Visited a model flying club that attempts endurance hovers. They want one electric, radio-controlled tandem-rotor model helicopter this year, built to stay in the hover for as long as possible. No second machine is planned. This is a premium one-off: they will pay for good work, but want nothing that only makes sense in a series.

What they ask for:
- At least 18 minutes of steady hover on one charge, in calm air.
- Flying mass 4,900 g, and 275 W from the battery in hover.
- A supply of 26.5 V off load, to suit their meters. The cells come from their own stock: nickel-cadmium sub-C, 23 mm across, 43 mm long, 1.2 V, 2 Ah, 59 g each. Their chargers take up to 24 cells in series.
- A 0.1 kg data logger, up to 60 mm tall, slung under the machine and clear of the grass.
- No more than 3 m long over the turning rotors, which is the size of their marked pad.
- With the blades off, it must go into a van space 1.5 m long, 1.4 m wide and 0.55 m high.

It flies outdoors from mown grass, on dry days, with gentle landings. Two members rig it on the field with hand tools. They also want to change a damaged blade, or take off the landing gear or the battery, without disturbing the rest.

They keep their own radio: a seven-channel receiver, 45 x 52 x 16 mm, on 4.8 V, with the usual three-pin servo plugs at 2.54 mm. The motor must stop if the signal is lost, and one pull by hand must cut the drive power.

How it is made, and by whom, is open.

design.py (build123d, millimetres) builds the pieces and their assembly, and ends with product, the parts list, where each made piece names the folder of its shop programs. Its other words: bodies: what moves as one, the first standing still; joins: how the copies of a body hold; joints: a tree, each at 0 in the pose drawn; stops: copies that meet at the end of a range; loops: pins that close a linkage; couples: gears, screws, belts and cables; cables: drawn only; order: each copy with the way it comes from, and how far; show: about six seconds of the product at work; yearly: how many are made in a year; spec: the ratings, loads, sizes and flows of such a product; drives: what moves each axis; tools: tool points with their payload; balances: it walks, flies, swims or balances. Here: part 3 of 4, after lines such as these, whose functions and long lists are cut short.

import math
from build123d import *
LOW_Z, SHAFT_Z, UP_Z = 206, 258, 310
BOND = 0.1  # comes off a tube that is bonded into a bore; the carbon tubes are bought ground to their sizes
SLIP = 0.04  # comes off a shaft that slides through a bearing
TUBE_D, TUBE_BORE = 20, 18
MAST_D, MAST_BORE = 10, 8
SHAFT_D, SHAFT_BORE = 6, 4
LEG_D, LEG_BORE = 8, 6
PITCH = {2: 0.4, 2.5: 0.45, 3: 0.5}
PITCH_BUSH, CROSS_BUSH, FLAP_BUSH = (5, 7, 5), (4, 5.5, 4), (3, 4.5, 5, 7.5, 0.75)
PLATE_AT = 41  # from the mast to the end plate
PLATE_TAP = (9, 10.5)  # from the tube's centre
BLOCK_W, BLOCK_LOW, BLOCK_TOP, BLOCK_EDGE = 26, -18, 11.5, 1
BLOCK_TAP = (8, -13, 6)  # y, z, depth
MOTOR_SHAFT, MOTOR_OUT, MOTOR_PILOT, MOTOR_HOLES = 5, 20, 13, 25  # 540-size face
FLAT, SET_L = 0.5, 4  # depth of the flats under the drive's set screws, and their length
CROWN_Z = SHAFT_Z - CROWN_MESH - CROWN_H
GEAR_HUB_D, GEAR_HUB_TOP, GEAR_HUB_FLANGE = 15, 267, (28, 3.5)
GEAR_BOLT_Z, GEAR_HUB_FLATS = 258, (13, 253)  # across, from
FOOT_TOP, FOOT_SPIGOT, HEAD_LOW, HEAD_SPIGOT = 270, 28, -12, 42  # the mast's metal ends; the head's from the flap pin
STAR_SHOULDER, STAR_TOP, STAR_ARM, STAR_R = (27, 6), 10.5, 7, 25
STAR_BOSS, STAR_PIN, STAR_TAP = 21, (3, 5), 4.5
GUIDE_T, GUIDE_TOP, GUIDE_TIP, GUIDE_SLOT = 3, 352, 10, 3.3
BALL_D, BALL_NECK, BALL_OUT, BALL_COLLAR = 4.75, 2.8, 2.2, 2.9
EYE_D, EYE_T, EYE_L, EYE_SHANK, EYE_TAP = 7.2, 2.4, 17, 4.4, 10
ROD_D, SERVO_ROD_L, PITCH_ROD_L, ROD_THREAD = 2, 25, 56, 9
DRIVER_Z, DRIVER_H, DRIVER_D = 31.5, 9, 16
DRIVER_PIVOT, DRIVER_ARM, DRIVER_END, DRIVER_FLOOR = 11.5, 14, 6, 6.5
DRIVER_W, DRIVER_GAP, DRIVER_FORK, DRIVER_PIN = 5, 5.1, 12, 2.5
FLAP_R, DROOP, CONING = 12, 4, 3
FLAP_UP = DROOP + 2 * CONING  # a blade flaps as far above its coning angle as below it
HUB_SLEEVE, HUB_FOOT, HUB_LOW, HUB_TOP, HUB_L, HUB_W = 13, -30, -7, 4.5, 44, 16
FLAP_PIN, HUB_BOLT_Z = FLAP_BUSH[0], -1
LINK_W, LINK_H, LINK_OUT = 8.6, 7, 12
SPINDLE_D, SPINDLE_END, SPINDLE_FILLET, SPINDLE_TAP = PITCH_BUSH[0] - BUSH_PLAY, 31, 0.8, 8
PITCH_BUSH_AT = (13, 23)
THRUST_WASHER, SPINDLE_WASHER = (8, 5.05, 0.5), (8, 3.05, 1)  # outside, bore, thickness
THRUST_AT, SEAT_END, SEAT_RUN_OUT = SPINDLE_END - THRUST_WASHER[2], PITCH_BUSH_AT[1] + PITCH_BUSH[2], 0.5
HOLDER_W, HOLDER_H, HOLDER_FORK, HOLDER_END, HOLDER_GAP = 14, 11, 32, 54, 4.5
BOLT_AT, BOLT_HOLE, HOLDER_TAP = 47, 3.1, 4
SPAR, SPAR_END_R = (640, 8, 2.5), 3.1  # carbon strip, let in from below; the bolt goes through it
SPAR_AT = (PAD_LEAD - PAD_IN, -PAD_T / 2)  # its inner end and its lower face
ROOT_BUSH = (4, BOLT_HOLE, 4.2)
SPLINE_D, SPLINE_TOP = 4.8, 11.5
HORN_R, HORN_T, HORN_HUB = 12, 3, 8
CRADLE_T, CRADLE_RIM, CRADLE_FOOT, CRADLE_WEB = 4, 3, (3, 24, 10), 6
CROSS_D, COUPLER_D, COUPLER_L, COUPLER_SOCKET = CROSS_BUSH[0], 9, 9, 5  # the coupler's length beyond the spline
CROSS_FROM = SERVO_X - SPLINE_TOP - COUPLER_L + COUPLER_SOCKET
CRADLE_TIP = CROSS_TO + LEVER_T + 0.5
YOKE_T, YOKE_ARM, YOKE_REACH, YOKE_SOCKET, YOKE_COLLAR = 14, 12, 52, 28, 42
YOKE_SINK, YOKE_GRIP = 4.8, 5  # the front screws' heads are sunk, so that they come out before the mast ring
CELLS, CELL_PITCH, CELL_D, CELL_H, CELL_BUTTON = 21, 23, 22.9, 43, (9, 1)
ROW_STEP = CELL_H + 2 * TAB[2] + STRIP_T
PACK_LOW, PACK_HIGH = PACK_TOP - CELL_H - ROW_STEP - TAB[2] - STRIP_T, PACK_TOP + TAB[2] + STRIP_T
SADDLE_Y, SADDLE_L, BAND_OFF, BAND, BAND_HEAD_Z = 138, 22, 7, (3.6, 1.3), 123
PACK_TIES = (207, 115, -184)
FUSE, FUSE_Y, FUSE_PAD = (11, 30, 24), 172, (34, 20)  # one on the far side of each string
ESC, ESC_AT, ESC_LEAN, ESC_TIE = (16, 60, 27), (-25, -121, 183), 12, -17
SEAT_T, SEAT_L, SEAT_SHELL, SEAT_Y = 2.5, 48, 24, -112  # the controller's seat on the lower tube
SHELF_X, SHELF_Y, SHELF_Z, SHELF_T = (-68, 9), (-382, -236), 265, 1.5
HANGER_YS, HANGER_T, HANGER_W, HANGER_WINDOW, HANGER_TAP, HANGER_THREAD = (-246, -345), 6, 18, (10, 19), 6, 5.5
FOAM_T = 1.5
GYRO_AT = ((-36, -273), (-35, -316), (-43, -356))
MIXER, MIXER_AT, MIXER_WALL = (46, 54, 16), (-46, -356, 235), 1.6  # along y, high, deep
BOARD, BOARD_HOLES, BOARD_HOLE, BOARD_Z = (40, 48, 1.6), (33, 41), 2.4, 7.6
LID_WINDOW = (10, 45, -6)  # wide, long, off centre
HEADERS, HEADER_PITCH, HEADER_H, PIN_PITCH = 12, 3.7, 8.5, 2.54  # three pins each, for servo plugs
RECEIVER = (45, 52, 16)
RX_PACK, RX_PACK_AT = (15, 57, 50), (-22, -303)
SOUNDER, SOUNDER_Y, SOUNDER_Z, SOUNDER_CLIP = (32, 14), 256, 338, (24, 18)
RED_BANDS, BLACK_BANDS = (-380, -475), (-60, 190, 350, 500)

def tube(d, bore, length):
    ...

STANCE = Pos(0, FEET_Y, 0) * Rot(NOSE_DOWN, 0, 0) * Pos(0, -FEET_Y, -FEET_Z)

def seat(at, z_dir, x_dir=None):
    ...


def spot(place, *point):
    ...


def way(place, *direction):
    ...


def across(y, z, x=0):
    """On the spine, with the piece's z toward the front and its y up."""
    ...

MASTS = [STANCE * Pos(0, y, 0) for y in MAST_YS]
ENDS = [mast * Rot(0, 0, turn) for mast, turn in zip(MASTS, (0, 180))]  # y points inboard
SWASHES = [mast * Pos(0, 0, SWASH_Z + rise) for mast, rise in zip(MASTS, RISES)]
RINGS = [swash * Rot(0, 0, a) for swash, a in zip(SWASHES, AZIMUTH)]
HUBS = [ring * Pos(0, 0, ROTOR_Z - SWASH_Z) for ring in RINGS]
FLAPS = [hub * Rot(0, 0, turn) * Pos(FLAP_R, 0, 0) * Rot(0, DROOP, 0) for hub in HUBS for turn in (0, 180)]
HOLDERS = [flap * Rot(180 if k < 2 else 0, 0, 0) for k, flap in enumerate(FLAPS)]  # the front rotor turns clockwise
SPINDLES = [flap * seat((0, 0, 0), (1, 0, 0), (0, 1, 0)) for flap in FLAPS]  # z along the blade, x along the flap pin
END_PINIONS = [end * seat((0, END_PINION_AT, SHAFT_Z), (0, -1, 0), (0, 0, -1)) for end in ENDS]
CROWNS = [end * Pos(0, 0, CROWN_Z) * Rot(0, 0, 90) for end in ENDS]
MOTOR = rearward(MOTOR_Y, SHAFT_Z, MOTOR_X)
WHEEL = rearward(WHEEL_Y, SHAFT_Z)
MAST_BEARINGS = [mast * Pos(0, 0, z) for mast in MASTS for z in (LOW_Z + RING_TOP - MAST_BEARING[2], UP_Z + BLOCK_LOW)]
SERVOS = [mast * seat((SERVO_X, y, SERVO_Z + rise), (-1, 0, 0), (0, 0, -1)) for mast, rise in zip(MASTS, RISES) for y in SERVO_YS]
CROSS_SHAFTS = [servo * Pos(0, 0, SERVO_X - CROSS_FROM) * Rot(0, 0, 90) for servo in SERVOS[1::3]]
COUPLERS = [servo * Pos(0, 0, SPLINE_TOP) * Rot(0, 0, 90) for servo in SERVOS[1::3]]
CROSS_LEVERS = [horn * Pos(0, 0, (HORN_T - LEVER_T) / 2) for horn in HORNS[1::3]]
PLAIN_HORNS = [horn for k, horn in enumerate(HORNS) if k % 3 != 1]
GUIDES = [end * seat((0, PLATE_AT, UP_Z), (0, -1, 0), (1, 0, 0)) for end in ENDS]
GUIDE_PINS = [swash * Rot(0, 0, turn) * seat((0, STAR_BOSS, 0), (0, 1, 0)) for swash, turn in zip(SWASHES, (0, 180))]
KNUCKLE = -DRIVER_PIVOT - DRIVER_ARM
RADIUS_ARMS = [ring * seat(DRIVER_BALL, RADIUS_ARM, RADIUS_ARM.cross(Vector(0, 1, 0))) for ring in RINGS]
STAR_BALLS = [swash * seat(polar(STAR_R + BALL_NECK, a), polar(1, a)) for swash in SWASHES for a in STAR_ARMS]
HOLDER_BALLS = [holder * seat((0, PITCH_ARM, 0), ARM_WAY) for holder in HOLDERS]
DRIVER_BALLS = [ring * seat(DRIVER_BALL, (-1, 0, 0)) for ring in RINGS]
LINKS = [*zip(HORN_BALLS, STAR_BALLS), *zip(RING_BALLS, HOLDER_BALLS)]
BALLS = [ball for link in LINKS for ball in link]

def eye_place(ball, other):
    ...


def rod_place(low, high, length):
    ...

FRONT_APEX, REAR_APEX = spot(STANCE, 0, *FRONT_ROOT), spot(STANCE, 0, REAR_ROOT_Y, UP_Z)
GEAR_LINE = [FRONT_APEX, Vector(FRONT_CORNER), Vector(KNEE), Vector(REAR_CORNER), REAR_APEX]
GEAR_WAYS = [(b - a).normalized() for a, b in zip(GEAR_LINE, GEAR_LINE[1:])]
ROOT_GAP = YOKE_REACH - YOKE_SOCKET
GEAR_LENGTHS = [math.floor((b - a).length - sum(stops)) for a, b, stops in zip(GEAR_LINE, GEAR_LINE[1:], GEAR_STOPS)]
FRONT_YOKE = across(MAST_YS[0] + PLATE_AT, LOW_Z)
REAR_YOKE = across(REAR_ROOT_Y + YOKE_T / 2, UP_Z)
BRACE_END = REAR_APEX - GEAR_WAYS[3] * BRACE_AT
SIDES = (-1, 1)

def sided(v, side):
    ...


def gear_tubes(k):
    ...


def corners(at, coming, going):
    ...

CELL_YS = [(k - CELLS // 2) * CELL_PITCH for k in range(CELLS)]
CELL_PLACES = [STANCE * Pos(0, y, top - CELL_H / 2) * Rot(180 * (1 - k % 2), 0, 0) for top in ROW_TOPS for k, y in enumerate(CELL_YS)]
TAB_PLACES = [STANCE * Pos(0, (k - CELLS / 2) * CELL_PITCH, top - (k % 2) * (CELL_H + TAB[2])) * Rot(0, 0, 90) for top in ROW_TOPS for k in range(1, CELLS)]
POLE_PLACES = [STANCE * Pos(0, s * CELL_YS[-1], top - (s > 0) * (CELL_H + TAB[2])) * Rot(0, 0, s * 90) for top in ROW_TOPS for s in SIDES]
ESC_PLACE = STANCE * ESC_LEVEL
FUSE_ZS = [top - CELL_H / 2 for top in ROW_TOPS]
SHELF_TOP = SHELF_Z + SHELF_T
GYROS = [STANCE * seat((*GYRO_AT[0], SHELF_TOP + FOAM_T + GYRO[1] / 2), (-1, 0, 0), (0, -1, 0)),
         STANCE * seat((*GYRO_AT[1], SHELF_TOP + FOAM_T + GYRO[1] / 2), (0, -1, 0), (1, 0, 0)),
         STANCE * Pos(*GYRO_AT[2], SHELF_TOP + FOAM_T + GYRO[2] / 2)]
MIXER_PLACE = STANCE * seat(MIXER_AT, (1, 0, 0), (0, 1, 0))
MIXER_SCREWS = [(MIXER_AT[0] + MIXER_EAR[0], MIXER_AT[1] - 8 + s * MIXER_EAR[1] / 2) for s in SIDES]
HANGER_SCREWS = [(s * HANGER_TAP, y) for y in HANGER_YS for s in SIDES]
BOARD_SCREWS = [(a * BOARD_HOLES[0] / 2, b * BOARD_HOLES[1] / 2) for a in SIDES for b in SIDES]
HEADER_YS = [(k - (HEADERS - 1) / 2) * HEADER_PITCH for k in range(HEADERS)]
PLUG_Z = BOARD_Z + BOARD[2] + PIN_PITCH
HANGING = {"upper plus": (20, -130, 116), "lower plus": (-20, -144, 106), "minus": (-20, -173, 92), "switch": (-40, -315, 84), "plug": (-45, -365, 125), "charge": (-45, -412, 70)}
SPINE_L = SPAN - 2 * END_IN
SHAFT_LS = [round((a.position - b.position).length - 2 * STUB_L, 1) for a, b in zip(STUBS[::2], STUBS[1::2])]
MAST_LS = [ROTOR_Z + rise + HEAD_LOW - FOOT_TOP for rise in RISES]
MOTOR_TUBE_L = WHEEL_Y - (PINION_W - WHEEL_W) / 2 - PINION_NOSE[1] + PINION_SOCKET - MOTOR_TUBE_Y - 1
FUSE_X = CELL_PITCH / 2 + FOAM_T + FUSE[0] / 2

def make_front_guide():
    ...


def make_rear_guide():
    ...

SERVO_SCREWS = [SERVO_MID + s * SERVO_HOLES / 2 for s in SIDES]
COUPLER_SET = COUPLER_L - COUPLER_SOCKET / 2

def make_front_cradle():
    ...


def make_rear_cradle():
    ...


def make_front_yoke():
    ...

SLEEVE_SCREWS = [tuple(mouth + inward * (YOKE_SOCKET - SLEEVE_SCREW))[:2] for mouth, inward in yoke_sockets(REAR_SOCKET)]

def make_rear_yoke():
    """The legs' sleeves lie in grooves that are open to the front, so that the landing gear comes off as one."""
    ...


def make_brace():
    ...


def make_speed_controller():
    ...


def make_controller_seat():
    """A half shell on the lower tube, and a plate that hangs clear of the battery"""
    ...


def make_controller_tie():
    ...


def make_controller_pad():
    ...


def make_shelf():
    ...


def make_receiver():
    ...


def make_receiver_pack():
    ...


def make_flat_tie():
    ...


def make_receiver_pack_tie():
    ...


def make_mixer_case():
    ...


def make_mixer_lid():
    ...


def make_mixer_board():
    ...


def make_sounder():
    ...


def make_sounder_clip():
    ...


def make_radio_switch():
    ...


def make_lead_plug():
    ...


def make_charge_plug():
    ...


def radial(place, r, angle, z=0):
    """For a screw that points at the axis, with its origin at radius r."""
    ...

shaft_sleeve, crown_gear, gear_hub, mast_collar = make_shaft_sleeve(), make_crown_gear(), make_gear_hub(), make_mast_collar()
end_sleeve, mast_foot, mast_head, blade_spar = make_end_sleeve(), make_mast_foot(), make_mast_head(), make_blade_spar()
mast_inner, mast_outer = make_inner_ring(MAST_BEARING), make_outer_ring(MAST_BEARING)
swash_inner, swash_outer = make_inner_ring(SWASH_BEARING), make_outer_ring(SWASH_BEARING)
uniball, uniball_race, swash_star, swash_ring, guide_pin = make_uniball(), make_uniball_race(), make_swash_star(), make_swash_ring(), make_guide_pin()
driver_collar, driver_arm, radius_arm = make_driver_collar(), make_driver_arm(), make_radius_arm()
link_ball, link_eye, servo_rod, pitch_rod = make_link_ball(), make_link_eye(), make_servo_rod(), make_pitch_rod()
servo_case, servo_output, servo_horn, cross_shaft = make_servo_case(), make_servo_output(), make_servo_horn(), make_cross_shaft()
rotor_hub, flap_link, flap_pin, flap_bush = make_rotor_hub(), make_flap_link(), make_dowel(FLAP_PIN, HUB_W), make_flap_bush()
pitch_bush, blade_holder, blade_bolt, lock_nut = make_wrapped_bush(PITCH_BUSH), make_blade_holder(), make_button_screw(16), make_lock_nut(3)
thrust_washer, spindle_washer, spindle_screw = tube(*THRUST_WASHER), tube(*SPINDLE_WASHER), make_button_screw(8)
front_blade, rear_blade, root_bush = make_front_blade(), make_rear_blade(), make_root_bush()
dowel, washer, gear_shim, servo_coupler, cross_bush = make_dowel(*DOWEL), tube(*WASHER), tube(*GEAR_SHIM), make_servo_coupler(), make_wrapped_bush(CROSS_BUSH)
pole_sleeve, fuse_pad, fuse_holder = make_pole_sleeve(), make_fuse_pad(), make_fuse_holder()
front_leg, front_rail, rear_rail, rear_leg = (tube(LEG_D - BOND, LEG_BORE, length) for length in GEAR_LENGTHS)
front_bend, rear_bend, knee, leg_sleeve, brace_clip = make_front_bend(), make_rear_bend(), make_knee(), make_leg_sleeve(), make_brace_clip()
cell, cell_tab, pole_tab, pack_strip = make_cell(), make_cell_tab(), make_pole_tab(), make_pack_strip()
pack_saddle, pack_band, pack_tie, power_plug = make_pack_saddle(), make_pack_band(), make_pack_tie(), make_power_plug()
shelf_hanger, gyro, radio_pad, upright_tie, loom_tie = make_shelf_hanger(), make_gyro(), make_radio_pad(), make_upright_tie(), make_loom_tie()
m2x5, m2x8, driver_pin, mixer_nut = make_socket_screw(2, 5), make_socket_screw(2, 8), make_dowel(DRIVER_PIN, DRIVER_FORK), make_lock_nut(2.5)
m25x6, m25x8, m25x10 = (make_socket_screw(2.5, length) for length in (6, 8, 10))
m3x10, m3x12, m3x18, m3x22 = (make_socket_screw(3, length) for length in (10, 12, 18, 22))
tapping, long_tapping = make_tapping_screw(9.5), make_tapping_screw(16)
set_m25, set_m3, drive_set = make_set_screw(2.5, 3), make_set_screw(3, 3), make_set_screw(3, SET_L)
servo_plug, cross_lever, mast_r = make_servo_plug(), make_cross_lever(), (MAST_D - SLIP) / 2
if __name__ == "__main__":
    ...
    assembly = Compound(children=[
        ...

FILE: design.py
        *[radial(place, GEAR_HUB_FLATS[0] / 2, 90, GEAR_BOLT_Z - CROWN_Z) * m3x18 for place in CROWNS],  # Gear bolt
        *[radial(place, GEAR_HUB_FLATS[0] / 2, 270, GEAR_BOLT_Z - CROWN_Z) * lock_nut for place in CROWNS],  # Gear nut
        *[mast * Pos(0, 0, GEAR_HUB_TOP) * mast_collar for mast in MASTS],  # Mast collar
        *[place * mast_inner for place in MAST_BEARINGS],  # Mast bearing inner
        *[place * mast_outer for place in MAST_BEARINGS],  # Mast bearing outer
        MASTS[0] * Pos(0, 0, FOOT_TOP) * tube(2 * mast_r, MAST_BORE, MAST_LS[0]),  # Front mast-1
        MASTS[1] * Pos(0, 0, FOOT_TOP) * tube(2 * mast_r, MAST_BORE, MAST_LS[1]),  # Rear mast-1
        *[place * Pos(0, 0, FOOT_TOP - CROWN_Z) * mast_foot for place in CROWNS],  # Mast foot
        *[place * Pos(0, 0, HEAD_LOW) * Rot(180, 0, 0) * mast_head for place in HUBS],  # Mast head
        *[place * uniball for place in SWASHES],  # Swash ball
        *[place * uniball_race for place in SWASHES],  # Swash ball race
        *[place * swash_star for place in SWASHES],  # Swash star
        *[place * Pos(0, 0, STAR_SHOULDER[1]) * swash_inner for place in SWASHES],  # Swash bearing inner
        *[place * Pos(0, 0, STAR_SHOULDER[1]) * swash_outer for place in SWASHES],  # Swash bearing outer
        *[place * swash_ring for place in RINGS],  # Swash ring
        *[place * guide_pin for place in GUIDE_PINS],  # Guide pin
        GUIDES[0] * make_front_guide(),  # Front guide-1
        GUIDES[1] * make_rear_guide(),  # Rear guide-1
        *[place * Pos(s * PLATE_TAP[0], PLATE_TAP[1], GUIDE_T) * m25x8 for place in GUIDES for s in SIDES],  # Guide screw
        *[ring * Pos(0, 0, DRIVER_Z) * Rot(180, 0, 0) * driver_collar for ring in RINGS],  # Driver collar
        *[radial(ring, mast_r + 3, 0, DRIVER_Z) * set_m3 for ring in RINGS],  # Driver set screw
        *[ring * Pos(KNUCKLE + DRIVER_ARM / 2, 0, DRIVER_Z) * Rot(90, 0, 0) * driver_arm for ring in RINGS],  # Driver arm
        *[ring * seat((x, -DRIVER_FORK / 2, DRIVER_Z), (0, 1, 0)) * driver_pin for ring in RINGS for x in (-DRIVER_PIVOT, KNUCKLE)],  # Driver pin
        *[place * radius_arm for place in RADIUS_ARMS],  # Radius arm
        *[place * link_ball for place in DRIVER_BALLS],  # Radius arm ball
        MASTS[0] * Pos(0, 0, UP_Z) * make_front_cradle(),  # Front cradle-1
        MASTS[1] * Pos(0, 0, UP_Z) * make_rear_cradle(),  # Rear cradle-1
        *[mast * seat((BLOCK_W / 2 + CRADLE_FOOT[0], s * BLOCK_TAP[0], UP_Z + BLOCK_TAP[1]), (1, 0, 0)) * m25x8 for mast in MASTS for s in SIDES],  # Cradle screw
        *[place * servo_case for place in SERVOS],  # Servo case
        *[place * servo_output for place in SERVOS],  # Servo output
        *[place * seat((x, 0, 0), (0, 0, -1)) * tapping for place in SERVOS for x in SERVO_SCREWS],  # Servo screw
        *[place * cross_shaft for place in CROSS_SHAFTS],  # Cross shaft
        *[place * Pos(0, 0, CROSS_FROM - CRADLE_TIP - CROSS_BUSH[2]) * cross_bush for place in CROSS_SHAFTS],  # Cross bush
        *[place * servo_coupler for place in COUPLERS],  # Servo coupler
        *[place * Pos(0, 0, HORN_T / 2) * m2x5 for place in COUPLERS],  # Coupler screw
        *[radial(place, CROSS_D / 2 - FLAT + 3, 180, COUPLER_SET) * set_m3 for place in COUPLERS],  # Cross shaft set screw
        *[place * cross_lever for place in CROSS_LEVERS],  # Cross lever
        *[radial(place, CROSS_D / 2 - FLAT + 3, 180) * set_m25 for place in CROSS_LEVERS],  # Lever set screw
        *[place * servo_horn for place in PLAIN_HORNS],  # Servo horn
        *[place * Pos(0, 0, HORN_T / 2) * m2x5 for place in PLAIN_HORNS],  # Horn screw
        *[place * link_ball for place in BALLS],  # Link ball
        *[eye_place(*pair) * link_eye for link in LINKS for pair in (link, link[::-1])],  # Link eye
        *[place * Pos(0, 0, BALL_OUT) * m2x8 for place in BALLS + DRIVER_BALLS],  # Link screw
        *[rod_place(*link, SERVO_ROD_L) * servo_rod for link in LINKS[:6]],  # Servo rod
        *[rod_place(*link, PITCH_ROD_L) * pitch_rod for link in LINKS[6:]],  # Pitch rod
        *[place * rotor_hub for place in HUBS],  # Rotor hub
        *[radial(place, HUB_W / 2, 90, HUB_BOLT_Z) * m3x22 for place in HUBS],  # Hub bolt
        *[radial(place, HUB_W / 2, 270, HUB_BOLT_Z) * lock_nut for place in HUBS],  # Hub nut
        *[place * flap_link for place in SPINDLES],  # Flap link
        *[place * seat((0, s * LINK_W / 2, 0), (0, s, 0)) * flap_bush for place in FLAPS for s in SIDES],  # Flap bush
        *[place * seat((0, -HUB_W / 2, 0), (0, 1, 0)) * flap_pin for place in FLAPS],  # Flap pin
        *[place * Pos(0, 0, z) * pitch_bush for place in SPINDLES for z in PITCH_BUSH_AT],  # Pitch bush
        *[place * Pos(0, 0, THRUST_AT) * thrust_washer for place in SPINDLES],  # Thrust washer
        *[place * Pos(0, 0, SPINDLE_END) * spindle_washer for place in SPINDLES],  # Spindle washer
        *[place * Pos(0, 0, SPINDLE_END + SPINDLE_WASHER[2]) * spindle_screw for place in SPINDLES],  # Spindle screw
        *[place * blade_holder for place in HOLDERS],  # Blade holder
        *[place * Pos(BOLT_AT, 0, 0) * front_blade for place in FLAPS[:2]],  # Front blade
        *[place * Pos(BOLT_AT, 0, 0) * rear_blade for place in FLAPS[2:]],  # Rear blade
        *[place * Pos(BOLT_AT + SPAR_AT[0], 0, SPAR_AT[1]) * blade_spar for place in FLAPS],  # Blade spar
        *[place * Pos(BOLT_AT, 0, -ROOT_BUSH[2] / 2) * root_bush for place in FLAPS],  # Root bush
        *[place * Pos(BOLT_AT, 0, HOLDER_H / 2) * blade_bolt for place in FLAPS],  # Blade bolt
        *[place * seat((BOLT_AT, 0, -HOLDER_H / 2), (0, 0, -1)) * lock_nut for place in FLAPS],  # Blade nut
        FRONT_YOKE * make_front_yoke(),  # Front yoke-1
        *[FRONT_YOKE * Pos(s * PLATE_TAP[0], -PLATE_TAP[1], YOKE_GRIP) * m25x10 for s in SIDES],  # Yoke screw
        REAR_YOKE * make_rear_yoke(),  # Rear yoke-1
        *[place * front_leg for place in gear_tubes(0)],  # Front leg
        *[place * front_rail for place in gear_tubes(1)],  # Front rail
        *[place * rear_rail for place in gear_tubes(2)],  # Rear rail
        *[place * rear_leg for place in gear_tubes(3)],  # Rear leg
        *[place * front_bend for place in corners(GEAR_LINE[1], GEAR_WAYS[0], GEAR_WAYS[1])],  # Front bend
        *[place * knee for place in corners(GEAR_LINE[2], GEAR_WAYS[1], GEAR_WAYS[2])],  # Knee
        *[place * rear_bend for place in corners(GEAR_LINE[3], -GEAR_WAYS[3], -GEAR_WAYS[2])],  # Rear bend
        *[seat(sided(REAR_APEX - GEAR_WAYS[3] * ROOT_GAP, s), sided(-GEAR_WAYS[3], s), way(REAR_YOKE, 0, 0, 1)) * leg_sleeve for s in SIDES],  # Leg sleeve
        *[REAR_YOKE * seat((*at, 0), (0, 0, -1)) * m3x10 for at in SLEEVE_SCREWS],  # Sleeve screw
        *[place * brace_clip for place in corners(BRACE_END, Vector(-1, 0, 0), GEAR_WAYS[3])],  # Brace clip
        seat((0, BRACE_END.Y, BRACE_END.Z), (1, 0, 0)) * make_brace(),  # Brace-1
        *[place * cell for place in CELL_PLACES],  # Cell
        *[place * cell_tab for place in TAB_PLACES],  # Cell tab
        *[place * pole_tab for place in POLE_PLACES],  # Pole tab
        *[place * pole_sleeve for place in POLE_PLACES],  # Pole sleeve
        *[STANCE * Pos(0, 0, PACK_LOW + k * ROW_STEP) * pack_strip for k in (1, 0, 2)],  # Pack strip
        *[across(y, PACK_LOW) * pack_tie for y in PACK_TIES],  # Pack tie
        *[STANCE * Pos(0, s * SADDLE_Y, LOW_Z) * pack_saddle for s in SIDES],  # Pack saddle
        *[across(s * SADDLE_Y + t * BAND_OFF, LOW_Z) * pack_band for s in SIDES for t in SIDES],  # Pack band
        ESC_PLACE * make_speed_controller(),  # Speed controller-1
        ESC_PLACE * seat((ESC[0] / 2, 0, 0), (1, 0, 0), (0, 1, 0)) * make_controller_pad(),  # Controller pad-1
        STANCE * Pos(0, SEAT_Y, LOW_Z) * make_controller_seat(),  # Controller seat-1
        ESC_PLACE * seat((0, ESC_TIE, 0), (0, -1, 0), (1, 0, 0)) * make_controller_tie(),  # Controller tie-1
        *[STANCE * seat((CELL_PITCH / 2, FUSE_Y, z), (1, 0, 0), (0, 1, 0)) * fuse_pad for z in FUSE_ZS],  # Fuse pad
        *[STANCE * Pos(FUSE_X, FUSE_Y, z) * fuse_holder for z in FUSE_ZS],  # Fuse holder
        *[STANCE * Pos(*HANGING[f"{row} plus"]) * power_plug for row in ("upper", "lower")],  # Plus plug
        STANCE * Pos(*HANGING["minus"]) * power_plug,  # Minus plug-1
        *[across(y + HANGER_T / 2, UP_Z) * shelf_hanger for y in HANGER_YS],  # Shelf hanger
        STANCE * Pos(0, 0, SHELF_Z) * make_shelf(),  # Shelf-1
        *[STANCE * seat((*at, SHELF_Z), (0, 0, -1)) * m25x6 for at in HANGER_SCREWS],  # Shelf screw
        *[place * gyro for place in GYROS],  # Gyro
        *[STANCE * Pos(*at, SHELF_TOP) * Rot(0, 0, turn) * radio_pad for at, turn in zip(GYRO_AT, (90, 0, 0))],  # Radio pad
        STANCE * Pos(*RX_PACK_AT, SHELF_Z - FOAM_T) * Rot(0, 0, 90) * radio_pad,  # Radio pad-4
        MIXER_PLACE * Pos(0, 0, -FOAM_T) * radio_pad,  # Radio pad-5
        across(GYRO_AT[0][1], SHELF_Z, GYRO_AT[0][0]) * upright_tie,  # Upright tie-1

        STANCE * seat((*GYRO_AT[1], SHELF_Z), (1, 0, 0), (0, 1, 0)) * upright_tie,  # Upright tie-2
        STANCE * seat((*GYRO_AT[2], SHELF_Z), (1, 0, 0), (0, 1, 0)) * make_flat_tie(),  # Flat tie-1
        STANCE * Pos(*RX_PACK_AT, SHELF_Z - FOAM_T - RX_PACK[2] / 2) * make_receiver_pack(),  # Receiver pack-1
        across(RX_PACK_AT[1] + 4, SHELF_TOP, RX_PACK_AT[0]) * Rot(0, 0, 180) * make_receiver_pack_tie(),  # Receiver pack tie-1
        MIXER_PLACE * make_mixer_case(),  # Mixer case-1
        MIXER_PLACE * Pos(0, 0, BOARD_Z) * make_mixer_board(),  # Mixer board-1
        MIXER_PLACE * make_mixer_lid(),  # Mixer lid-1
        *[MIXER_PLACE * Pos(LID_WINDOW[2], y, PLUG_Z + 0.05) * servo_plug for y in HEADER_YS],  # Servo plug
        *[MIXER_PLACE * Pos(*at, MIXER[2] + MIXER_WALL) * long_tapping for at in BOARD_SCREWS],  # Lid screw
        *[STANCE * seat((*at, MIXER_AT[2] + MIXER[1] / 2), (0, 0, -1)) * m25x8 for at in MIXER_SCREWS],  # Mixer screw
        *[STANCE * Pos(*at, SHELF_TOP) * mixer_nut for at in MIXER_SCREWS],  # Mixer nut
        MIXER_PLACE * Pos(0, 0, -FOAM_T - RECEIVER[2] / 2) * Rot(0, 180, 0) * make_receiver(),  # Receiver-1
        across(SOUNDER_Y, UP_Z) * make_sounder_clip(),  # Sounder clip-1
        STANCE * seat((0, SOUNDER_Y, SOUNDER_Z), (-1, 0, 0)) * make_sounder(),  # Sounder-1
        *[across(y, UP_Z) * loom_tie for y in RED_BANDS],  # Red tie
        *[across(y, UP_Z) * loom_tie for y in BLACK_BANDS],  # Black tie
        STANCE * seat(HANGING["switch"], (0, 1, 0)) * make_radio_switch(),  # Radio switch-1
        STANCE * Pos(*HANGING["plug"]) * make_lead_plug(),  # Lead plug-1
        STANCE * seat(HANGING["charge"], (0, 0.5, 1)) * make_charge_plug(),  # Charge plug-1
    ])


# ================================================================ product
RIGHT, LEFT, AFT, FORE, ABOVE, BELOW = (way(STANCE, *v) for v in ((1, 0, 0), (-1, 0, 0), (0, 1, 0), (0, -1, 0), (0, 0, 1), (0, 0, -1)))
STATIONS = ("front", "rear")
ALU, HARD_ALU, ACETAL = "aluminium 6061-T6", "aluminium 7075-T6", "acetal (POM)"


def copies(name, *numbers):
    return [f"{name}-{n}" for n in numbers]


def run(name, first, count):
    return copies(name, *range(first, first + count))


def made(name, material, finish, **more):
    return {name: {"folder": name.lower().replace(" ", "_"), "material": material, "finish": finish, **more}}


def bought(name, what, material=None, finish=None, grams=None, **more):
    given = {"material": material, "finish": finish, "grams": grams, **more}
    return {name: {"bought": what, **{key: value for key, value in given.items() if value is not None}}}


def carbon(name, d, bore, length):
    grams = round(math.pi / 4 * (d * d - bore * bore) * length * 1.55e-3, 1)
    return bought(name, f"roll-wrapped carbon fibre tube, ground to {d:g} x {bore}, {length:g} long", "carbon fibre", "#2a2826 plastic", grams)


def thread(d, start, end, male=False):
    return {"male": male, "d": d, "pitch": PITCH[d], "from": list(start), "to": list(end)}


def put(names, side=None, travel=30, **more):
    step = {"put": [names] if isinstance(names, str) else names, **more}
    return step if side is None else {**step, "from": side, "travel": travel}


def group(name, steps, side=None, travel=30, **more):
    return [{"group": name, "steps": steps}, put("@" + name, side, travel, **more)]


def out_of(place):
    return way(place, 0, 0, 1)


def hinge(name, on, moves, place, axis, **more):
    return {"name": name, "type": "hinge", "on": on, "moves": moves, "at": place.position, "axis": way(place, *axis), **more}


def rings(name, number):
    return [f"{name} inner-{number}", f"{name} outer-{number}"]


def link_parts(k):
    """Eyes and rod of a link, which move as one."""
    return [*run("Link eye", 2 * k + 1, 2), f"Servo rod-{k + 1}" if k < 6 else f"Pitch rod-{k - 5}"]


def link_joint(name, on, k, swing):
    low, high = LINKS[k]
    return {"name": name, "type": "ball", "on": on, "moves": name, "at": low.position, "axis": (high.position - low.position).normalized(), "range": [-swing, swing]}


def ball_parts(number):
    return [f"Link ball-{number}", f"Link screw-{number}"]


def servo_parts(number):
    return [f"Servo case-{number}", f"Servo output-{number}"]


def link_steps(k):
    low, high = LINKS[k]
    line, (first, second, rod) = (high.position - low.position).normalized(), link_parts(k)
    side = (out_of(low) + out_of(high)).normalized()
    steps = [put(rod), put([first, f"Link ball-{2 * k + 1}"], -line, 12), put([second, f"Link ball-{2 * k + 2}"], line, 12)]
    return [*group(f"link {k + 1}", steps, side, 8), put(f"Link screw-{2 * k + 1}", out_of(low), 10), put(f"Link screw-{2 * k + 2}", out_of(high), 10)]


SERVO_NAME = "mini hobby servo 19 g, metal gears, 0.3 N m, 4.8 V"
MOTOR_NAME = "brushless inrunner motor 36 x 76, 520 KV, 26 V 650 W"
LINK_NAME = "ball link M2 with 4.75 ball"
RADIUS_NAME = "model helicopter radius arm with 4.75 ball"
UNIBALL_NAME = "plastic spherical plain bearing GE10, 10 x 19 x 9"
LINED_STEEL = "mild steel strip with sintered bronze and PTFE lining"
TIE_NAME = "cable tie 2.5 x 300, nylon, 80 N"

pieces = {
    **carbon("Spine tube", TUBE_D - BOND, TUBE_BORE, SPINE_L),
    **carbon("Front shaft", SHAFT_D - SLIP, SHAFT_BORE, SHAFT_LS[0]),
    **carbon("Rear shaft", SHAFT_D - SLIP, SHAFT_BORE, SHAFT_LS[1]),
    **carbon("Motor shaft", SHAFT_D - SLIP, SHAFT_BORE, MOTOR_TUBE_L),
    **carbon("Front mast", MAST_D - SLIP, MAST_BORE, MAST_LS[0]),
    **carbon("Rear mast", MAST_D - SLIP, MAST_BORE, MAST_LS[1]),
    **{key: value for name, length in zip(("Front leg", "Front rail", "Rear rail", "Rear leg"), GEAR_LENGTHS) for key, value in carbon(name, LEG_D - BOND, LEG_BORE, length).items()},
    **made("Tube end", ALU, "#222224 anodised aluminium"),
    **made("Frame plate", ALU, "aluminium"),
    **made("Mast block", ALU, "aluminium"),
    **made("Mast ring", ALU, "aluminium"),
    **made("Motor bracket", ALU, "aluminium"),
    **made("Gear bracket", ALU, "aluminium"),
    **made("Coupling", HARD_ALU, "aluminium"),
    **made("Motor pinion", "steel C45", "steel"),
    **made("Reduction wheel", ACETAL, "white plastic"),
    **made("Wheel hub", HARD_ALU, "aluminium"),
    **made("Clutch carrier", HARD_ALU, "aluminium"),
    **made("Clutch ring", HARD_ALU, "aluminium"),
    **made("Shaft sleeve", HARD_ALU, "aluminium"),
    **made("End sleeve", HARD_ALU, "aluminium"),
    **made("Shaft stub", HARD_ALU, "aluminium"),
    **made("End pinion", "steel C45", "blackened steel"),
    **made("Crown gear", ACETAL, "white plastic"),
    **made("Gear hub", HARD_ALU, "aluminium"),
    **made("Mast collar", ALU, "#222224 anodised aluminium"),
    **made("Mast foot", HARD_ALU, "aluminium"),
    **made("Mast head", HARD_ALU, "aluminium"),
    **made("Swash star", ALU, "#a01c28 anodised aluminium"),
    **made("Swash ring", ALU, "#a01c28 anodised aluminium"),
    **made("Guide pin", ALU, "#a01c28 anodised aluminium"),
    **made("Front guide", ACETAL, "black plastic"),
    **made("Rear guide", ACETAL, "grey plastic"),
    **made("Driver collar", ALU, "aluminium"),
    **made("Driver arm", HARD_ALU, "aluminium"),
    **made("Front cradle", "PA12", "dark grey plastic"),
    **made("Rear cradle", "PA12", "grey plastic"),
    **made("Cross shaft", "steel C45", "steel"),
    **made("Cross lever", HARD_ALU, "aluminium"),
    **made("Servo rod", "stainless steel 304", "stainless steel", threads=[thread(2, (0, 0, z), (0, 0, z + ROD_THREAD), True) for z in (0, SERVO_ROD_L - ROD_THREAD)]),
    **made("Pitch rod", "stainless steel 304", "stainless steel", threads=[thread(2, (0, 0, z), (0, 0, z + ROD_THREAD), True) for z in (0, PITCH_ROD_L - ROD_THREAD)]),
    **made("Rotor hub", HARD_ALU, "aluminium"),
    **made("Flap link", "alloy steel 42CrMo4", "steel"),
    **made("Blade holder", HARD_ALU, "aluminium"),
    **made("Front blade", "phenolic laminate", "#b4b3aa plastic"),
    **made("Rear blade", "phenolic laminate", "#b4b3aa plastic"),
    **bought("Blade spar", f"pultruded carbon fibre strip {SPAR[1]} x {SPAR[2]}, {SPAR[0]} long, drilled at one end", "carbon fibre", "#2a2826 plastic", 19.6),
    **made("Root bush", "brass C360", "brass"),
    **made("Front yoke", ALU, "aluminium"),
    **made("Rear yoke", ALU, "aluminium"),
    **made("Front bend", "aluminium 6061-T4", "white paint"),
    **made("Rear bend", "aluminium 6061-T4", "white paint"),
    **made("Knee", "aluminium 6061-T4", "aluminium"),
    **made("Leg sleeve", ALU, "aluminium"),
    **made("Brace clip", "PA12", "white plastic"),
    **made("Brace", "stainless steel 304", "stainless steel", flexible=True),
    **made("Cell tab", "copper", "tin"),
    **made("Pole tab", "copper", "tin"),
    **made("Pack strip", ACETAL, "black plastic"),
    **made("Controller seat", "PA12", "black plastic"),
    **made("Pack saddle", "PA12", "black plastic"),
    **made("Controller pad", "foam", "black foam"),
    **made("Fuse pad", "foam", "black foam"),
    **made("Radio pad", "foam", "black foam"),
    **made("Shelf hanger", ALU, "aluminium"),
    **made("Shelf", "aluminium 5052-H32", "aluminium"),
    **made("Mixer case", "PA12", "black plastic"),
    **made("Mixer lid", "PA12", "black plastic"),
    **made("Mixer board", "FR4", "green"),
    **made("Sounder clip", "PA12", "dark grey plastic"),
    **bought("Motor can", MOTOR_NAME, "aluminium", "aluminium", 325, threads=[thread(3, (0, s * MOTOR_HOLES / 2, 0), (0, s * MOTOR_HOLES / 2, -7)) for s in SIDES]),
    **bought("Motor rotor", MOTOR_NAME, "steel", "steel", 15),
    **bought("Servo case", SERVO_NAME, "pa6, glass-filled", "black plastic", 18),
    **bought("Servo output", SERVO_NAME, "brass", "brass", 1, threads=[thread(2, (0, 0, SPLINE_TOP), (0, 0, SPLINE_TOP - 5))]),
    **bought("Servo horn", "aluminium servo horn, 21 teeth, M2 hole at 12", "aluminium", "aluminium", 0.9, threads=[thread(2, (HORN_R, 0, HORN_T / 2), (HORN_R, 0, -HORN_T / 2))]),
    **bought("Servo coupler", "aluminium servo shaft coupler, 21 teeth to 4 mm", "aluminium", "aluminium", 1.6,
             threads=[thread(3, (-COUPLER_D / 2, 0, COUPLER_SET), (-CROSS_D / 2, 0, COUPLER_SET))]),
    **bought("Link eye", LINK_NAME, "nylon", "black plastic", 0.25, threads=[thread(2, (0, 0, EYE_L), (0, 0, EYE_L - EYE_TAP))]),
    **bought("Link ball", LINK_NAME, "steel", "chrome", 0.3),
    **bought("Radius arm", RADIUS_NAME, "nylon", "#b9c0d4 plastic", 1),
    **bought("Radius arm ball", RADIUS_NAME, "steel", "chrome", 0.3),
    **bought("Swash ball", UNIBALL_NAME, "acetal", "white plastic", 1.3),
    **bought("Swash ball race", UNIBALL_NAME, "nylon", "black plastic", 0.8),
    **bought("Shaft bearing inner", "BEARING 688"),
    **bought("Shaft bearing outer", "BEARING 688"),
    **bought("Pinion bearing inner", "BEARING 685"),
    **bought("Pinion bearing outer", "BEARING 685"),
    **bought("One-way clutch", "one-way clutch bearing CSK8 with both rings, 8 x 22 x 9, 2.5 N m", "bearing steel", "steel", 15),
    **bought("Mast bearing inner", "ball bearing 6700 ZZ, 10 x 15 x 4", "bearing steel", "steel", 0.8),
    **bought("Mast bearing outer", "ball bearing 6700 ZZ, 10 x 15 x 4", "bearing steel", "steel", 1.1),
    **bought("Swash bearing inner", "ball bearing 6705 ZZ, 25 x 32 x 4", "bearing steel", "steel", 3),
    **bought("Swash bearing outer", "ball bearing 6705 ZZ, 25 x 32 x 4", "bearing steel", "steel", 4),
    **bought("Pitch bush", "wrapped composite bush 5 x 7 x 5", LINED_STEEL, "tin-plated steel", 0.71),
    **bought("Cross bush", "wrapped composite bush 4 x 5.5 x 4", LINED_STEEL, "tin-plated steel", 0.34),
    **bought("Flap bush", "flanged plain bush 3 x 4.5 x 5, flange 7.5, plastic", "filled pa6 with solid lubricant", "dark grey plastic", 0.09),
    **bought("Thrust washer", "composite thrust washer 5 x 8 x 0.5", LINED_STEEL, "tin-plated steel", 0.11),
    **bought("Spindle washer", "hardened and ground washer 3 x 8 x 1", "hardened steel", "ground steel", 0.34),
    **bought("Gear shim", "shim ring 10 x 12 x 0.2", "steel", "steel", 0.05),
    **bought("Flap pin", "hardened dowel pin 3 m6 x 16, steel, ISO 8734", "hardened steel, 60 HRC", "ground steel", 0.89),
    **bought("Dowel", "ISO2338 2x6"),
    **bought("Spindle screw", "ISO7380 M3x8"),
    **bought("Blade bolt", "ISO7380 M3x16"),
    **bought("Gear bolt", "ISO4762 M3x18"),
    **bought("Hub bolt", "ISO4762 M3x22"),
    **{name: {"bought": "ISO10511 M3"} for name in ("Blade nut", "Gear nut", "Hub nut")},
    **bought("Motor screw", "ISO4762 M3x12"),
    **bought("Yoke screw", "ISO4762 M2.5x10"),
    **{name: {"bought": "ISO4762 M2.5x8"} for name in ("Gear screw", "Guide screw", "Cradle screw", "Mixer screw")},
    **bought("Wheel screw", "ISO4762 M2.5x10"),
    **{name: {"bought": "ISO7089 M2.5"} for name in ("Wheel washer", "Gear washer")},
    **bought("Sleeve screw", "ISO4762 M3x10"),
    **bought("Mixer nut", "ISO10511 M2.5"),
    **bought("Shelf screw", "ISO4762 M2.5x6"),
    **bought("Driver pin", "ISO2338 2.5x12"),
    **bought("Link screw", "ISO4762 M2x8"),
    **{name: {"bought": "ISO4762 M2x5"} for name in ("Horn screw", "Coupler screw")},
    **{name: {"bought": "ISO4026 M3x4"} for name in ("Coupling set screw", "Wheel set screw", "Pinion set screw")},
    **{name: {"bought": "ISO4026 M3x3"} for name in ("Driver set screw", "Cross shaft set screw")},
    **bought("Lever set screw", "ISO4026 M2.5x3"),
    **bought("Servo screw", "TAPPING 2.2x9.5"),
    **bought("Lid screw", "TAPPING 2.2x16"),
    **bought("Cell", "NiCd cell sub-C, 1.2 V 2 Ah, sleeved", "steel", "black plastic", 59),
    **bought("Pack band", "releasable cable tie 3.6 x 370, nylon, 180 N", "pa66", "light grey plastic", 1.7, flexible=True),
    **bought("Pack tie", TIE_NAME, "pa66", "white plastic", 0.7, flexible=True),
    **{key: value for name in ("Upright tie", "Flat tie", "Receiver pack tie") for key, value in bought(name, TIE_NAME, "pa66", "black plastic", 0.4, flexible=True).items()},
    **bought("Controller tie", TIE_NAME, "pa66", "grey plastic", 0.4, flexible=True),
    **bought("Pole sleeve", "adhesive-lined heat-shrink sleeve 9 to 3, 12 long", "polyolefin", "black plastic", 0.15),
    **bought("Red tie", "cable tie 4.8 x 200, nylon, 220 N", "pa66", "red plastic", 0.5, flexible=True),
    **bought("Black tie", "cable tie 4.8 x 200, nylon, 220 N", "pa66", "black plastic", 0.5, flexible=True),
    **bought("Speed controller", "brushless speed controller, 50 V 40 A, opto-coupled, without brake, sleeved", "pvc", "#3c4f86 plastic", 48),
    **bought("Fuse holder", "in-line holder with mini blade fuse 20 A, 58 V", "pvc", "black plastic", 8),
    **bought("Plus plug", "gold bullet connector pair 4 mm, 60 A, sleeved", "brass", "red plastic", 5),
    **bought("Minus plug", "gold bullet connector pair 4 mm, 60 A, sleeved", "brass", "black plastic", 5),
    **bought("Gyro", "piezo rate gyro sensor for model helicopters, 4.8 V 30 mA", "abs", "black plastic", 32),
    **bought("Receiver", "radio control receiver, 7 channels, 4.8 V 20 mA", "abs", "black plastic", 40),
    **bought("Receiver pack", "NiCd receiver battery, 4 high-rate AA cells, 4.8 V 0.7 Ah, 7 A", "steel", "black plastic", 95),
    **bought("Sounder", "low-voltage alarm with buzzer and fused lead, for packs to 40 V, 20 mA", "abs", "dark grey plastic", 9),
    **bought("Radio switch", "heavy-duty receiver switch harness, 4.8 V 10 A", "abs", "black plastic", 6),
    **bought("Servo plug", "keyed servo plug, 3 pins at 2.54, 3 A", "nylon", "black plastic", 0.3),
    **bought("Lead plug", "keyed battery connector pair, 2 pins, 10 A", "nylon", "black plastic", 1.5),
    **bought("Charge plug", "JST RCY charging connector, 2 pins, 3 A", "nylon", "red plastic", 0.6),
}

bodies = {
    "frame": ["Spine tube-1"],
    "motor": ["Motor rotor-1", "Coupling-1", "Coupling set screw-1", "Motor shaft-1", "Motor pinion-1", "Pinion bearing inner-1"],
    "drive shaft": ["Front shaft-1", "Rear shaft-1", "Reduction wheel-1", "Wheel hub-1", "Clutch carrier-1", "One-way clutch-1", "Clutch ring-1", *run("Wheel washer", 1, 3), *run("Wheel screw", 1, 3), *run("Wheel set screw", 1, 2),
                    *run("Shaft bearing inner", 1, 5), *run("Shaft sleeve", 1, 2), *run("End sleeve", 1, 2), *run("Shaft stub", 1, 4), *run("End pinion", 1, 2), *run("Pinion set screw", 1, 2)],
}
joints = [hinge("drive shaft", "frame", "drive shaft", WHEEL, (0, 0, -1)), hinge("motor", "frame", "motor", MOTOR, (0, 0, 1))]
loops, stops, drives = [], [], []
# Every screw that goes into metal and has no lock nut gets medium thread lock, which is not listed as a join
# The spine is bonded in a jig, which holds plates and brackets at their stations; blocks and rings cure with their mast in both bearings.
# The landing gear is glued up on the spine, with its four screws in.
# Each swash bearing cures against its shoulders in high-strength anaerobic retainer, on bare, degreased and primed seats.
# The link eyes are self-locking on their rods, whose two right-hand threads keep a link's length if the rod turns.
joins = [
    *[["Frame plate-3", f"Spine tube-{n}", "glue"] for n in (1, 2)],
    *[[name, f"Spine tube-{n}", "glue"] for name in ("Motor bracket-1", "Gear bracket-1") for n in (1, 2)],
    *[[name, "Spine tube-2", "glue"] for name in ("Rear yoke-1", "Shelf hanger-1", "Shelf hanger-2", "Sounder clip-1")],
    *[[f"Shaft bearing outer-{n + 1}", name, "press"] for n, name in enumerate([*run("Frame plate", 1, 3), "Motor bracket-1", "Gear bracket-1"])],
    *[[f"Shaft bearing inner-{n + 1}", name, "press"] for n, name in enumerate([*run("End sleeve", 1, 2), *run("Shaft sleeve", 1, 2)])],
    *[[name, "Front shaft-1", "glue"] for name in run("Shaft sleeve", 1, 2)],
    ["Pinion bearing outer-1", "Gear bracket-1", "glue"], ["Pinion bearing inner-1", "Motor pinion-1", "press"],
    ["Motor shaft-1", "Coupling-1", "glue"], ["Motor shaft-1", "Motor pinion-1", "glue"],
    ["One-way clutch-1", "Clutch carrier-1", "glue"],  # the clutch is drawn in one piece, as it is while the motor drives
    *[[name, "Wheel hub-1", "glue"] for name in ("One-way clutch-1", "Clutch ring-1", "Shaft bearing inner-5")],
    ["Sounder-1", "Sounder clip-1", "glue"],
    *[[name, "Spine tube-2", "tie"] for name in (*run("Red tie", 1, len(RED_BANDS)), *run("Black tie", 1, len(BLACK_BANDS)))],
    *[[f"Radio pad-{n}", "Shelf-1", "glue"] for n in (1, 2, 3, 4)],
    *[[f"Radio pad-{n + 1}", name, "glue"] for n, name in enumerate([*run("Gyro", 1, 3), "Receiver pack-1", "Receiver-1"])],
    ["Radio pad-5", "Mixer case-1", "glue"],
    *[[tie, "Shelf-1", "tie"] for tie in ("Upright tie-1", "Upright tie-2", "Flat tie-1", "Receiver pack tie-1")],
    *[[f"Cell tab-{row * (CELLS - 1) + k}", f"Cell-{row * CELLS + k + j}", "solder"] for row in (0, 1) for k in range(1, CELLS) for j in (0, 1)],
    *[[f"Cell-{row * CELLS + k}", f"Cell-{row * CELLS + k + 1}", "glue"] for row in (0, 1) for k in range(1, CELLS)],  # side by side, so that the tabs carry no weight
    *[[f"Pole tab-{2 * row + j + 1}", f"Cell-{row * CELLS + 1 + j * (CELLS - 1)}", "solder"] for row in (0, 1) for j in (0, 1)],
    *[[f"Pack tie-{n + 1}", name, "tie"] for n, y in enumerate(PACK_TIES) for name in (*run("Pack strip", 1, 3), *copies("Cell", *(row * CELLS + CELL_YS.index(y) + 1 for row in (0, 1))))],
    *[[f"Pack band-{n}", name, "tie"] for n in (1, 2, 3, 4) for name in ("Pack strip-2", "Spine tube-1")],
    *[[f"Pole sleeve-{n}", f"Pole tab-{n}", "glue"] for n in (1, 2, 3, 4)],
    *[[name, "Spine tube-1", "glue"] for name in (*run("Pack saddle", 1, 2), "Controller seat-1")],
    *[[holder, name, kind] for holder, kind in (("Controller pad-1", "glue"), ("Controller tie-1", "tie")) for name in ("Speed controller-1", "Controller seat-1")],
    *[[f"Fuse pad-{row + 1}", name, "glue"] for row in (0, 1) for name in (f"Fuse holder-{row + 1}", *run("Cell", row * CELLS + 18, 2))],
]
for n in (1, 2):
    chain = ["Front yoke-1", *(f"{name}-{n}" for name in ("Front leg", "Front bend", "Front rail", "Knee", "Rear rail", "Rear bend", "Rear leg", "Leg sleeve"))]
    joins += [[a, b, "glue"] for a, b in zip(chain, chain[1:])]
    joins += [[f"Brace clip-{n}", f"Rear leg-{n}", "glue"], [f"Brace clip-{n}", "Brace-1", "glue"]]

order = [
    *group("motor", [
        put("Motor bracket-1"), put(rings("Shaft bearing", 4), FORE), put("Shaft sleeve-2", FORE), put(["Motor can-1", "Motor rotor-1"], FORE),
        put(run("Motor screw", 1, 2), AFT), put("Coupling-1", AFT), put("Coupling set screw-1", LEFT, 10), put("Motor shaft-1", AFT)]),
    put(run("Spine tube", 1, 2), FORE, SPINE_L), put("Sounder clip-1", AFT, 400),
    *group("pinion", [put("Motor pinion-1"), put(rings("Pinion bearing", 1), AFT)], AFT, 400),
    *group("gear bracket", [
        put("Gear bracket-1"), put(rings("Shaft bearing", 5), FORE),
        *group("wheel", [put("Wheel hub-1"), *group("clutch", [put("Clutch carrier-1"), put("One-way clutch-1", AFT)], AFT, 40), put("Clutch ring-1", AFT), put("Reduction wheel-1", AFT), put(run("Wheel washer", 1, 3), AFT), put(run("Wheel screw", 1, 3), AFT)], FORE)], AFT, 400),
    put("Rear yoke-1", AFT, 200),
    *group("middle plate", [put("Frame plate-3"), put(rings("Shaft bearing", 3), AFT), put("Shaft sleeve-1", AFT)], FORE, 400),
    *group("shelf", [
        put("Shelf-1"), put(run("Shelf hanger", 1, 2), ABOVE), put(run("Shelf screw", 1, 4), BELOW),
        *group("mixer", [put("Mixer case-1"), put("Mixer board-1", RIGHT), put("Mixer lid-1", RIGHT), put(run("Lid screw", 1, 4), RIGHT),
                         put(run("Servo plug", 1, HEADERS), RIGHT, 12)], BELOW),
        put(run("Mixer screw", 1, 2), BELOW), put(run("Mixer nut", 1, 2), ABOVE, 10), put("Radio pad-5", LEFT), put("Receiver-1", LEFT),
        put("Radio pad-4", BELOW), put("Receiver pack-1", BELOW, 60), put("Receiver pack tie-1", in_place="tied"),
        put(run("Radio pad", 1, 3), ABOVE, 60), put(run("Gyro", 1, 3), ABOVE, 60), put(["Upright tie-1", "Upright tie-2", "Flat tie-1"], in_place="tied")], FORE, 400),
]

for k, station in enumerate(STATIONS):
    n, mast, end, swash, ring = k + 1, f"{station.capitalize()} mast-1", ENDS[k], SWASHES[k], RINGS[k]
    rotor, outboard, inboard = f"{station} rotor", way(end, 0, -1, 0), way(end, 0, 1, 0)
    low_end, up_end, plate = f"Tube end-{2 * k + 1}", f"Tube end-{2 * k + 2}", f"Frame plate-{n}"
    dowels = run("Dowel", 4 * k + 1, 4)
    star, turning, slider, arm, radius = (f"{station} {part}" for part in ("swash star", "swash ring", "swash ball", "driver arm", "radius arm"))
    guide, cradle, shaft = (f"{station.capitalize()} {part}-1" for part in ("guide", "cradle", "shaft"))
    bodies[rotor] = [mast, *(f"{name}-{n}" for name in ("Mast foot", "Mast head", "Mast collar", "Crown gear", "Gear hub", "Gear shim", "Gear bolt", "Gear nut")),
                     *(f"{name}-{n}" for name in ("Driver collar", "Driver set screw", "Rotor hub", "Hub bolt", "Hub nut")),
                     *run("Gear washer", 4 * k + 1, 4), *run("Gear screw", 4 * k + 1, 4), *run("Mast bearing inner", 2 * k + 1, 2), *run("Flap pin", 2 * k + 1, 2)]
    bodies[slider] = [f"Swash ball-{n}"]
    bodies[star] = [f"Swash star-{n}", f"Swash ball race-{n}", f"Swash bearing inner-{n}", f"Guide pin-{n}", *(c for j in range(3) for c in ball_parts(6 * k + 2 * j + 2))]
    bodies[turning] = [f"Swash ring-{n}", f"Swash bearing outer-{n}", f"Radius arm ball-{n}", f"Link screw-{21 + k}", *ball_parts(13 + 4 * k), *ball_parts(15 + 4 * k)]
    bodies[arm] = [f"Driver arm-{n}", *run("Driver pin", 2 * k + 1, 2)]
    bodies[radius] = [f"Radius arm-{n}"]
    joints += [
        hinge(rotor, "frame", rotor, HUBS[k], (0, 0, 1 if k else -1)),
        {"name": f"{station} collective", "type": "slide", "on": rotor, "moves": slider, "at": swash.position, "axis": ABOVE, "range": [-2, 8]},
        {"name": f"{station} cyclic", "type": "ball", "on": slider, "moves": star, "at": swash.position, "axis": ABOVE, "range": [-10, 10]},
        hinge(turning, star, turning, swash, (0, 0, 1)),
        hinge(arm, rotor, arm, ring * Pos(-DRIVER_PIVOT, 0, DRIVER_Z), (0, 1, 0), range=[-20, 60]),
        hinge(radius, arm, radius, ring * Pos(KNUCKLE, 0, DRIVER_Z), (0, 1, 0), range=[-50, 25]),
    ]
    loops += [
        {"between": ["frame", star], "type": "slot", "at": spot(GUIDE_PINS[k], 0, 0, PLATE_AT - GUIDE_T / 2 - STAR_BOSS), "axis": inboard, "along": ABOVE},
        {"between": [radius, turning], "type": "ball", "at": DRIVER_BALLS[k].position, "axis": out_of(DRIVER_BALLS[k])},
    ]
    joins += [
        [low_end, "Spine tube-1", "glue"], [up_end, "Spine tube-2", "glue"], [plate, low_end, "glue"], [plate, up_end, "glue"],
        [f"Mast ring-{n}", low_end, "glue"], [f"Mast block-{n}", up_end, "glue"],
        *[[dowel, name, "glue"] for dowel, name in zip(dowels, (plate, plate, f"Mast ring-{n}", f"Mast block-{n}"))],
        [f"End sleeve-{n}", f"Shaft stub-{2 * k + 1}", "glue"], [f"Cross bush-{n}", cradle, "glue"],
        [f"Mast bearing outer-{2 * k + 1}", f"Mast ring-{n}", "press"], [f"Mast bearing outer-{2 * k + 2}", f"Mast block-{n}", "press"],
        [f"Mast foot-{n}", mast, "glue"], [f"Mast head-{n}", mast, "glue"], *[[name, shaft, "glue"] for name in run("Shaft stub", 2 * k + 1, 2)],
        *[[name, mast if j else f"Mast foot-{n}", "glue"] for j, name in enumerate(run("Mast bearing inner", 2 * k + 1, 2))],  # a weak retainer, which a tap frees
        [f"Swash ball race-{n}", f"Swash star-{n}", "glue"], [f"Swash bearing inner-{n}", f"Swash star-{n}", "glue"],
        [f"Swash bearing outer-{n}", f"Swash ring-{n}", "glue"], [f"Guide pin-{n}", f"Swash star-{n}", "glue"],
        *[[name, f"Driver arm-{n}", "press"] for name in run("Driver pin", 2 * k + 1, 2)],
    ]
    order += [
        *group(f"{station} plate", [put(plate), put(rings("Shaft bearing", n), inboard), put(f"End sleeve-{n}", inboard),
                                    put([low_end, up_end], outboard, 40), put(dowels[0], ABOVE, 10), put(dowels[1], BELOW, 10)], outboard, 60),
        *group(f"{station} shaft", [put(shaft), put(f"Shaft stub-{2 * k + 1}", outboard), put(f"Shaft stub-{2 * k + 2}", inboard)], outboard, SHAFT_LS[k] + 110),
        put(f"Wheel set screw-{n}", LEFT, 10),
        put(f"End pinion-{n}", outboard, 60), put(f"Pinion set screw-{n}", way(END_PINIONS[k], 0, -1, 0), 10),
        put(guide, ABOVE), put(run("Guide screw", 2 * k + 1, 2), outboard),
    ]
    if k == 0:
        chain = (("Front leg", 0), ("Front bend", 0), ("Front rail", 1), ("Knee", 1), ("Rear rail", 2), ("Rear bend", 2), ("Rear leg", 3), ("Brace clip", 3), ("Leg sleeve", 3))
        steps = [put(f"{name}-{j + 1}", sided(GEAR_WAYS[along], s), 220 if name == "Brace clip" else 100) for name, along in chain for j, s in enumerate(SIDES)]
        # the landing gear goes on as one: up from below, then aft against the end plate and into the rear yoke's grooves
        order += [*group("landing gear", [put("Front yoke-1"), *steps, put("Brace-1", BELOW)], path=[FORE * YOKE_T, BELOW * 150]),
                  put(run("Yoke screw", 1, 2), FORE), put(run("Sleeve screw", 1, 2), AFT, 15)]
    order += [
        *group(f"{station} ring", [put(f"Mast ring-{n}"), put(rings("Mast bearing", 2 * k + 1), ABOVE)], outboard), put(dowels[2], BELOW, 10),
        *group(f"{station} block", [put(f"Mast block-{n}"), put(rings("Mast bearing", 2 * k + 2), BELOW)], outboard), put(dowels[3], ABOVE, 10),
        put(f"Gear shim-{n}", ABOVE, 10),
        *group(f"{station} crown", [put(f"Gear hub-{n}"), put(f"Crown gear-{n}", ABOVE, 40), put(run("Gear washer", 4 * k + 1, 4), ABOVE),
                                    put(run("Gear screw", 4 * k + 1, 4), ABOVE)], outboard, 80),
        put(f"Mast collar-{n}", outboard),
        *group(f"{station} mast", [put(mast), put(f"Mast foot-{n}", BELOW, 40), put(f"Mast head-{n}", ABOVE, 50)], ABOVE, 120),
        put(f"Gear bolt-{n}", way(CROWNS[k], 0, 1, 0), 25), put(f"Gear nut-{n}", way(CROWNS[k], 0, -1, 0), 10),
        put(cradle, RIGHT, 50), put(run("Cradle screw", 2 * k + 1, 2), RIGHT),
        *group(f"{station} middle servo", [put(servo_parts(3 * k + 2)), put(f"Servo coupler-{n}", LEFT, 6), put(f"Coupler screw-{n}", LEFT, 15)], RIGHT),
        *[put(servo_parts(3 * k + j), RIGHT) for j in (1, 3)], put(run("Servo screw", 6 * k + 1, 6), RIGHT),
        put(f"Cross bush-{n}", LEFT, 8), put(f"Cross shaft-{n}", LEFT, 50), put(f"Cross shaft set screw-{n}", AFT, 6), put(f"Cross lever-{n}", LEFT, 8), put(f"Lever set screw-{n}", AFT, 6),
        put(run("Servo horn", 2 * k + 1, 2), LEFT, 6), put(run("Horn screw", 2 * k + 1, 2), LEFT, 8),
        *group(f"{station} swashplate", [
            put(f"Swash star-{n}"), put([f"Swash ball-{n}", f"Swash ball race-{n}"], BELOW), put(f"Guide pin-{n}", inboard),
            *group(f"{station} turning ring", [put(f"Swash ring-{n}"), put(rings("Swash bearing", n), BELOW)], ABOVE)], ABOVE, 110),
        *[step for j in range(3) for step in link_steps(3 * k + j)],
        put(f"Driver collar-{n}", ABOVE, 70), put(f"Driver set screw-{n}", way(ring, 1, 0, 0), 10),
        put(f"Driver arm-{n}", way(ring, -1, 0, 0)), put(f"Driver pin-{2 * k + 1}", way(ring, 0, -1, 0), 15),
        put([f"Radius arm-{n}", f"Radius arm ball-{n}"], way(ring, -1, 0, 0)), put(f"Driver pin-{2 * k + 2}", way(ring, 0, -1, 0), 15), put(f"Link screw-{21 + k}", way(ring, -1, 0, 0), 10),
        put(f"Rotor hub-{n}", ABOVE, 50), put(f"Hub bolt-{n}", way(ring, 0, 1, 0), 25), put(f"Hub nut-{n}", way(ring, 0, -1, 0), 10),
    ]
    for j in range(3):
        i, servo = 3 * k + j, f"{station} servo {j + 1}"
        if j == 1:
            carried = [f"{name}-{n}" for name in ("Servo coupler", "Coupler screw", "Cross shaft", "Cross shaft set screw", "Cross lever", "Lever set screw")]
        else:
            carried = [f"{name}-{2 * k + 1 + j // 2}" for name in ("Servo horn", "Horn screw")]
        joins += [[carried[0], f"Servo output-{i + 1}", "press"]]  # pushed onto the spline, under its screw
        bodies[servo] = [f"Servo output-{i + 1}", *carried, *ball_parts(2 * i + 1)]
        bodies[f"{servo} link"] = link_parts(i)
        joints += [hinge(servo, "frame", servo, SERVOS[i], (0, 0, 1), range=[-12, 52]),
                   link_joint(f"{servo} link", servo, i, 60)]
        loops += [{"between": [f"{servo} link", star], "type": "ball", "at": STAR_BALLS[i].position, "axis": out_of(STAR_BALLS[i])}]
        drives += [{"joint": servo, "by": servo_parts(i + 1), "rated": 0.1, "peak": 0.3, "speed": 375}]
    for j in range(2):
        i, flap, pitch = 2 * k + j, f"{station} flap {j + 1}", f"{station} pitch {j + 1}"
        blade_copy, outward = f"{station.capitalize()} blade-{j + 1}", way(FLAPS[i], 1, 0, 0)
        link, holder, spar, root = (f"{name}-{i + 1}" for name in ("Flap link", "Blade holder", "Blade spar", "Root bush"))
        flap_bushes, pitch_bushes = run("Flap bush", 2 * i + 1, 2), run("Pitch bush", 2 * i + 1, 2)
        retainers = [f"{name}-{i + 1}" for name in ("Thrust washer", "Spindle washer", "Spindle screw")]
        bodies[flap] = [link, *flap_bushes, *retainers[1:]]
        bodies[pitch] = [holder, *pitch_bushes, retainers[0], blade_copy, spar, root, f"Blade bolt-{i + 1}", f"Blade nut-{i + 1}", *ball_parts(14 + 2 * i)]
        bodies[f"{pitch} link"] = link_parts(6 + i)
        joints += [hinge(flap, rotor, flap, FLAPS[i], (0, -1, 0), range=[0, DROOP + FLAP_UP], holds_by="load"),
                   hinge(pitch, flap, pitch, FLAPS[i] * Pos((PITCH_BUSH_AT[0] + SEAT_END) / 2, 0, 0), (1 if k else -1, 0, 0), range=[-4, 15]),
                   link_joint(f"{pitch} link", turning, 6 + i, 15)]
        loops += [{"between": [f"{pitch} link", pitch], "type": "ball", "at": HOLDER_BALLS[i].position, "axis": out_of(HOLDER_BALLS[i])}]
        stops += [{"joint": flap, "at": at, "between": [link, f"Rotor hub-{n}"]} for at in (0, DROOP + FLAP_UP)]
        joins += [[f"Flap pin-{i + 1}", f"Rotor hub-{n}", "press"], *[[name, link, "press"] for name in flap_bushes], *[[name, holder, "press"] for name in pitch_bushes],
                  [spar, blade_copy, "glue"], [root, blade_copy, "glue"], [root, spar, "glue"]]
        order += [
            *group(f"{station} holder {j + 1}", [
                put(holder), *[put(name, -outward) for name in pitch_bushes[::-1]],
                *group(f"{station} flap link {j + 1}", [put(link), *[put(name, way(FLAPS[i], 0, s, 0), 8) for name, s in zip(flap_bushes, SIDES)]], -outward),
                *[put(name, outward, 40) for name in retainers]], ABOVE),
            put(f"Flap pin-{i + 1}", way(HOLDERS[i], 0, -1, 0), 20), *link_steps(6 + i),
            *group(f"{station} blade {j + 1}", [put(blade_copy), put(spar, -out_of(FLAPS[i]), 10), put(root, out_of(FLAPS[i]), 10)], outward),
            put(f"Blade bolt-{i + 1}", out_of(FLAPS[i])), put(f"Blade nut-{i + 1}", -out_of(FLAPS[i]), 10),
        ]


def string_steps(row):
    """Soldered aside: the lower tabs are laid out, the cells stood on them, and the upper tabs put on."""
    tabs, cells = run("Cell tab", row * (CELLS - 1) + 1, CELLS - 1), run("Cell", row * CELLS + 1, CELLS)
    steps = [put([*tabs[::2], f"Pole tab-{2 * row + 2}"]), put(cells[::2], ABOVE, 50), put(cells[1::2], ABOVE, 50), put([*tabs[1::2], f"Pole tab-{2 * row + 1}"], ABOVE)]
    return group(f"string {row + 1}", [*steps, put(f"Pole sleeve-{2 * row + 1}", FORE), put(f"Pole sleeve-{2 * row + 2}", AFT)], ABOVE)


order += [
    put(run("Pack saddle", 1, 2), BELOW),
    put("Controller seat-1", LEFT), put("Controller pad-1", LEFT), put("Speed controller-1", LEFT), put("Controller tie-1", in_place="tied"),
    *group("battery", [put("Pack strip-2"), *string_steps(1), put("Pack strip-1", ABOVE), *string_steps(0), put("Pack strip-3", ABOVE),
                       put(run("Pack tie", 1, 3), in_place="tied"), put(run("Fuse pad", 1, 2), RIGHT), put(run("Fuse holder", 1, 2), RIGHT)], BELOW, 60),
    put(run("Pack band", 1, 4), in_place="tied"), put("Sounder-1", ABOVE),
    put([*run("Red tie", 1, len(RED_BANDS)), *run("Black tie", 1, len(BLACK_BANDS))], in_place="tied"),
    put([*run("Plus plug", 1, 2), "Minus plug-1", "Radio switch-1", "Lead plug-1", "Charge plug-1"], BELOW),
]


def lead(d, colour, first, *points):
    """A lead through points of the level spine, each followed by its direction where that is fixed."""
    points = [first, *points]
    places = [Vector(*p[:3]) for p in points]
    ways = [Vector(*p[3:]) if len(p) > 3 else (places[k + 1] - places[k]).normalized() + (places[k] - places[k - 1]).normalized() for k, p in enumerate(points)]
    return {"d": d, "finish": f"{colour} rubber", "through": [["frame", spot(STANCE, *p), way(STANCE, *w)] for p, w in zip(places, ways)]}
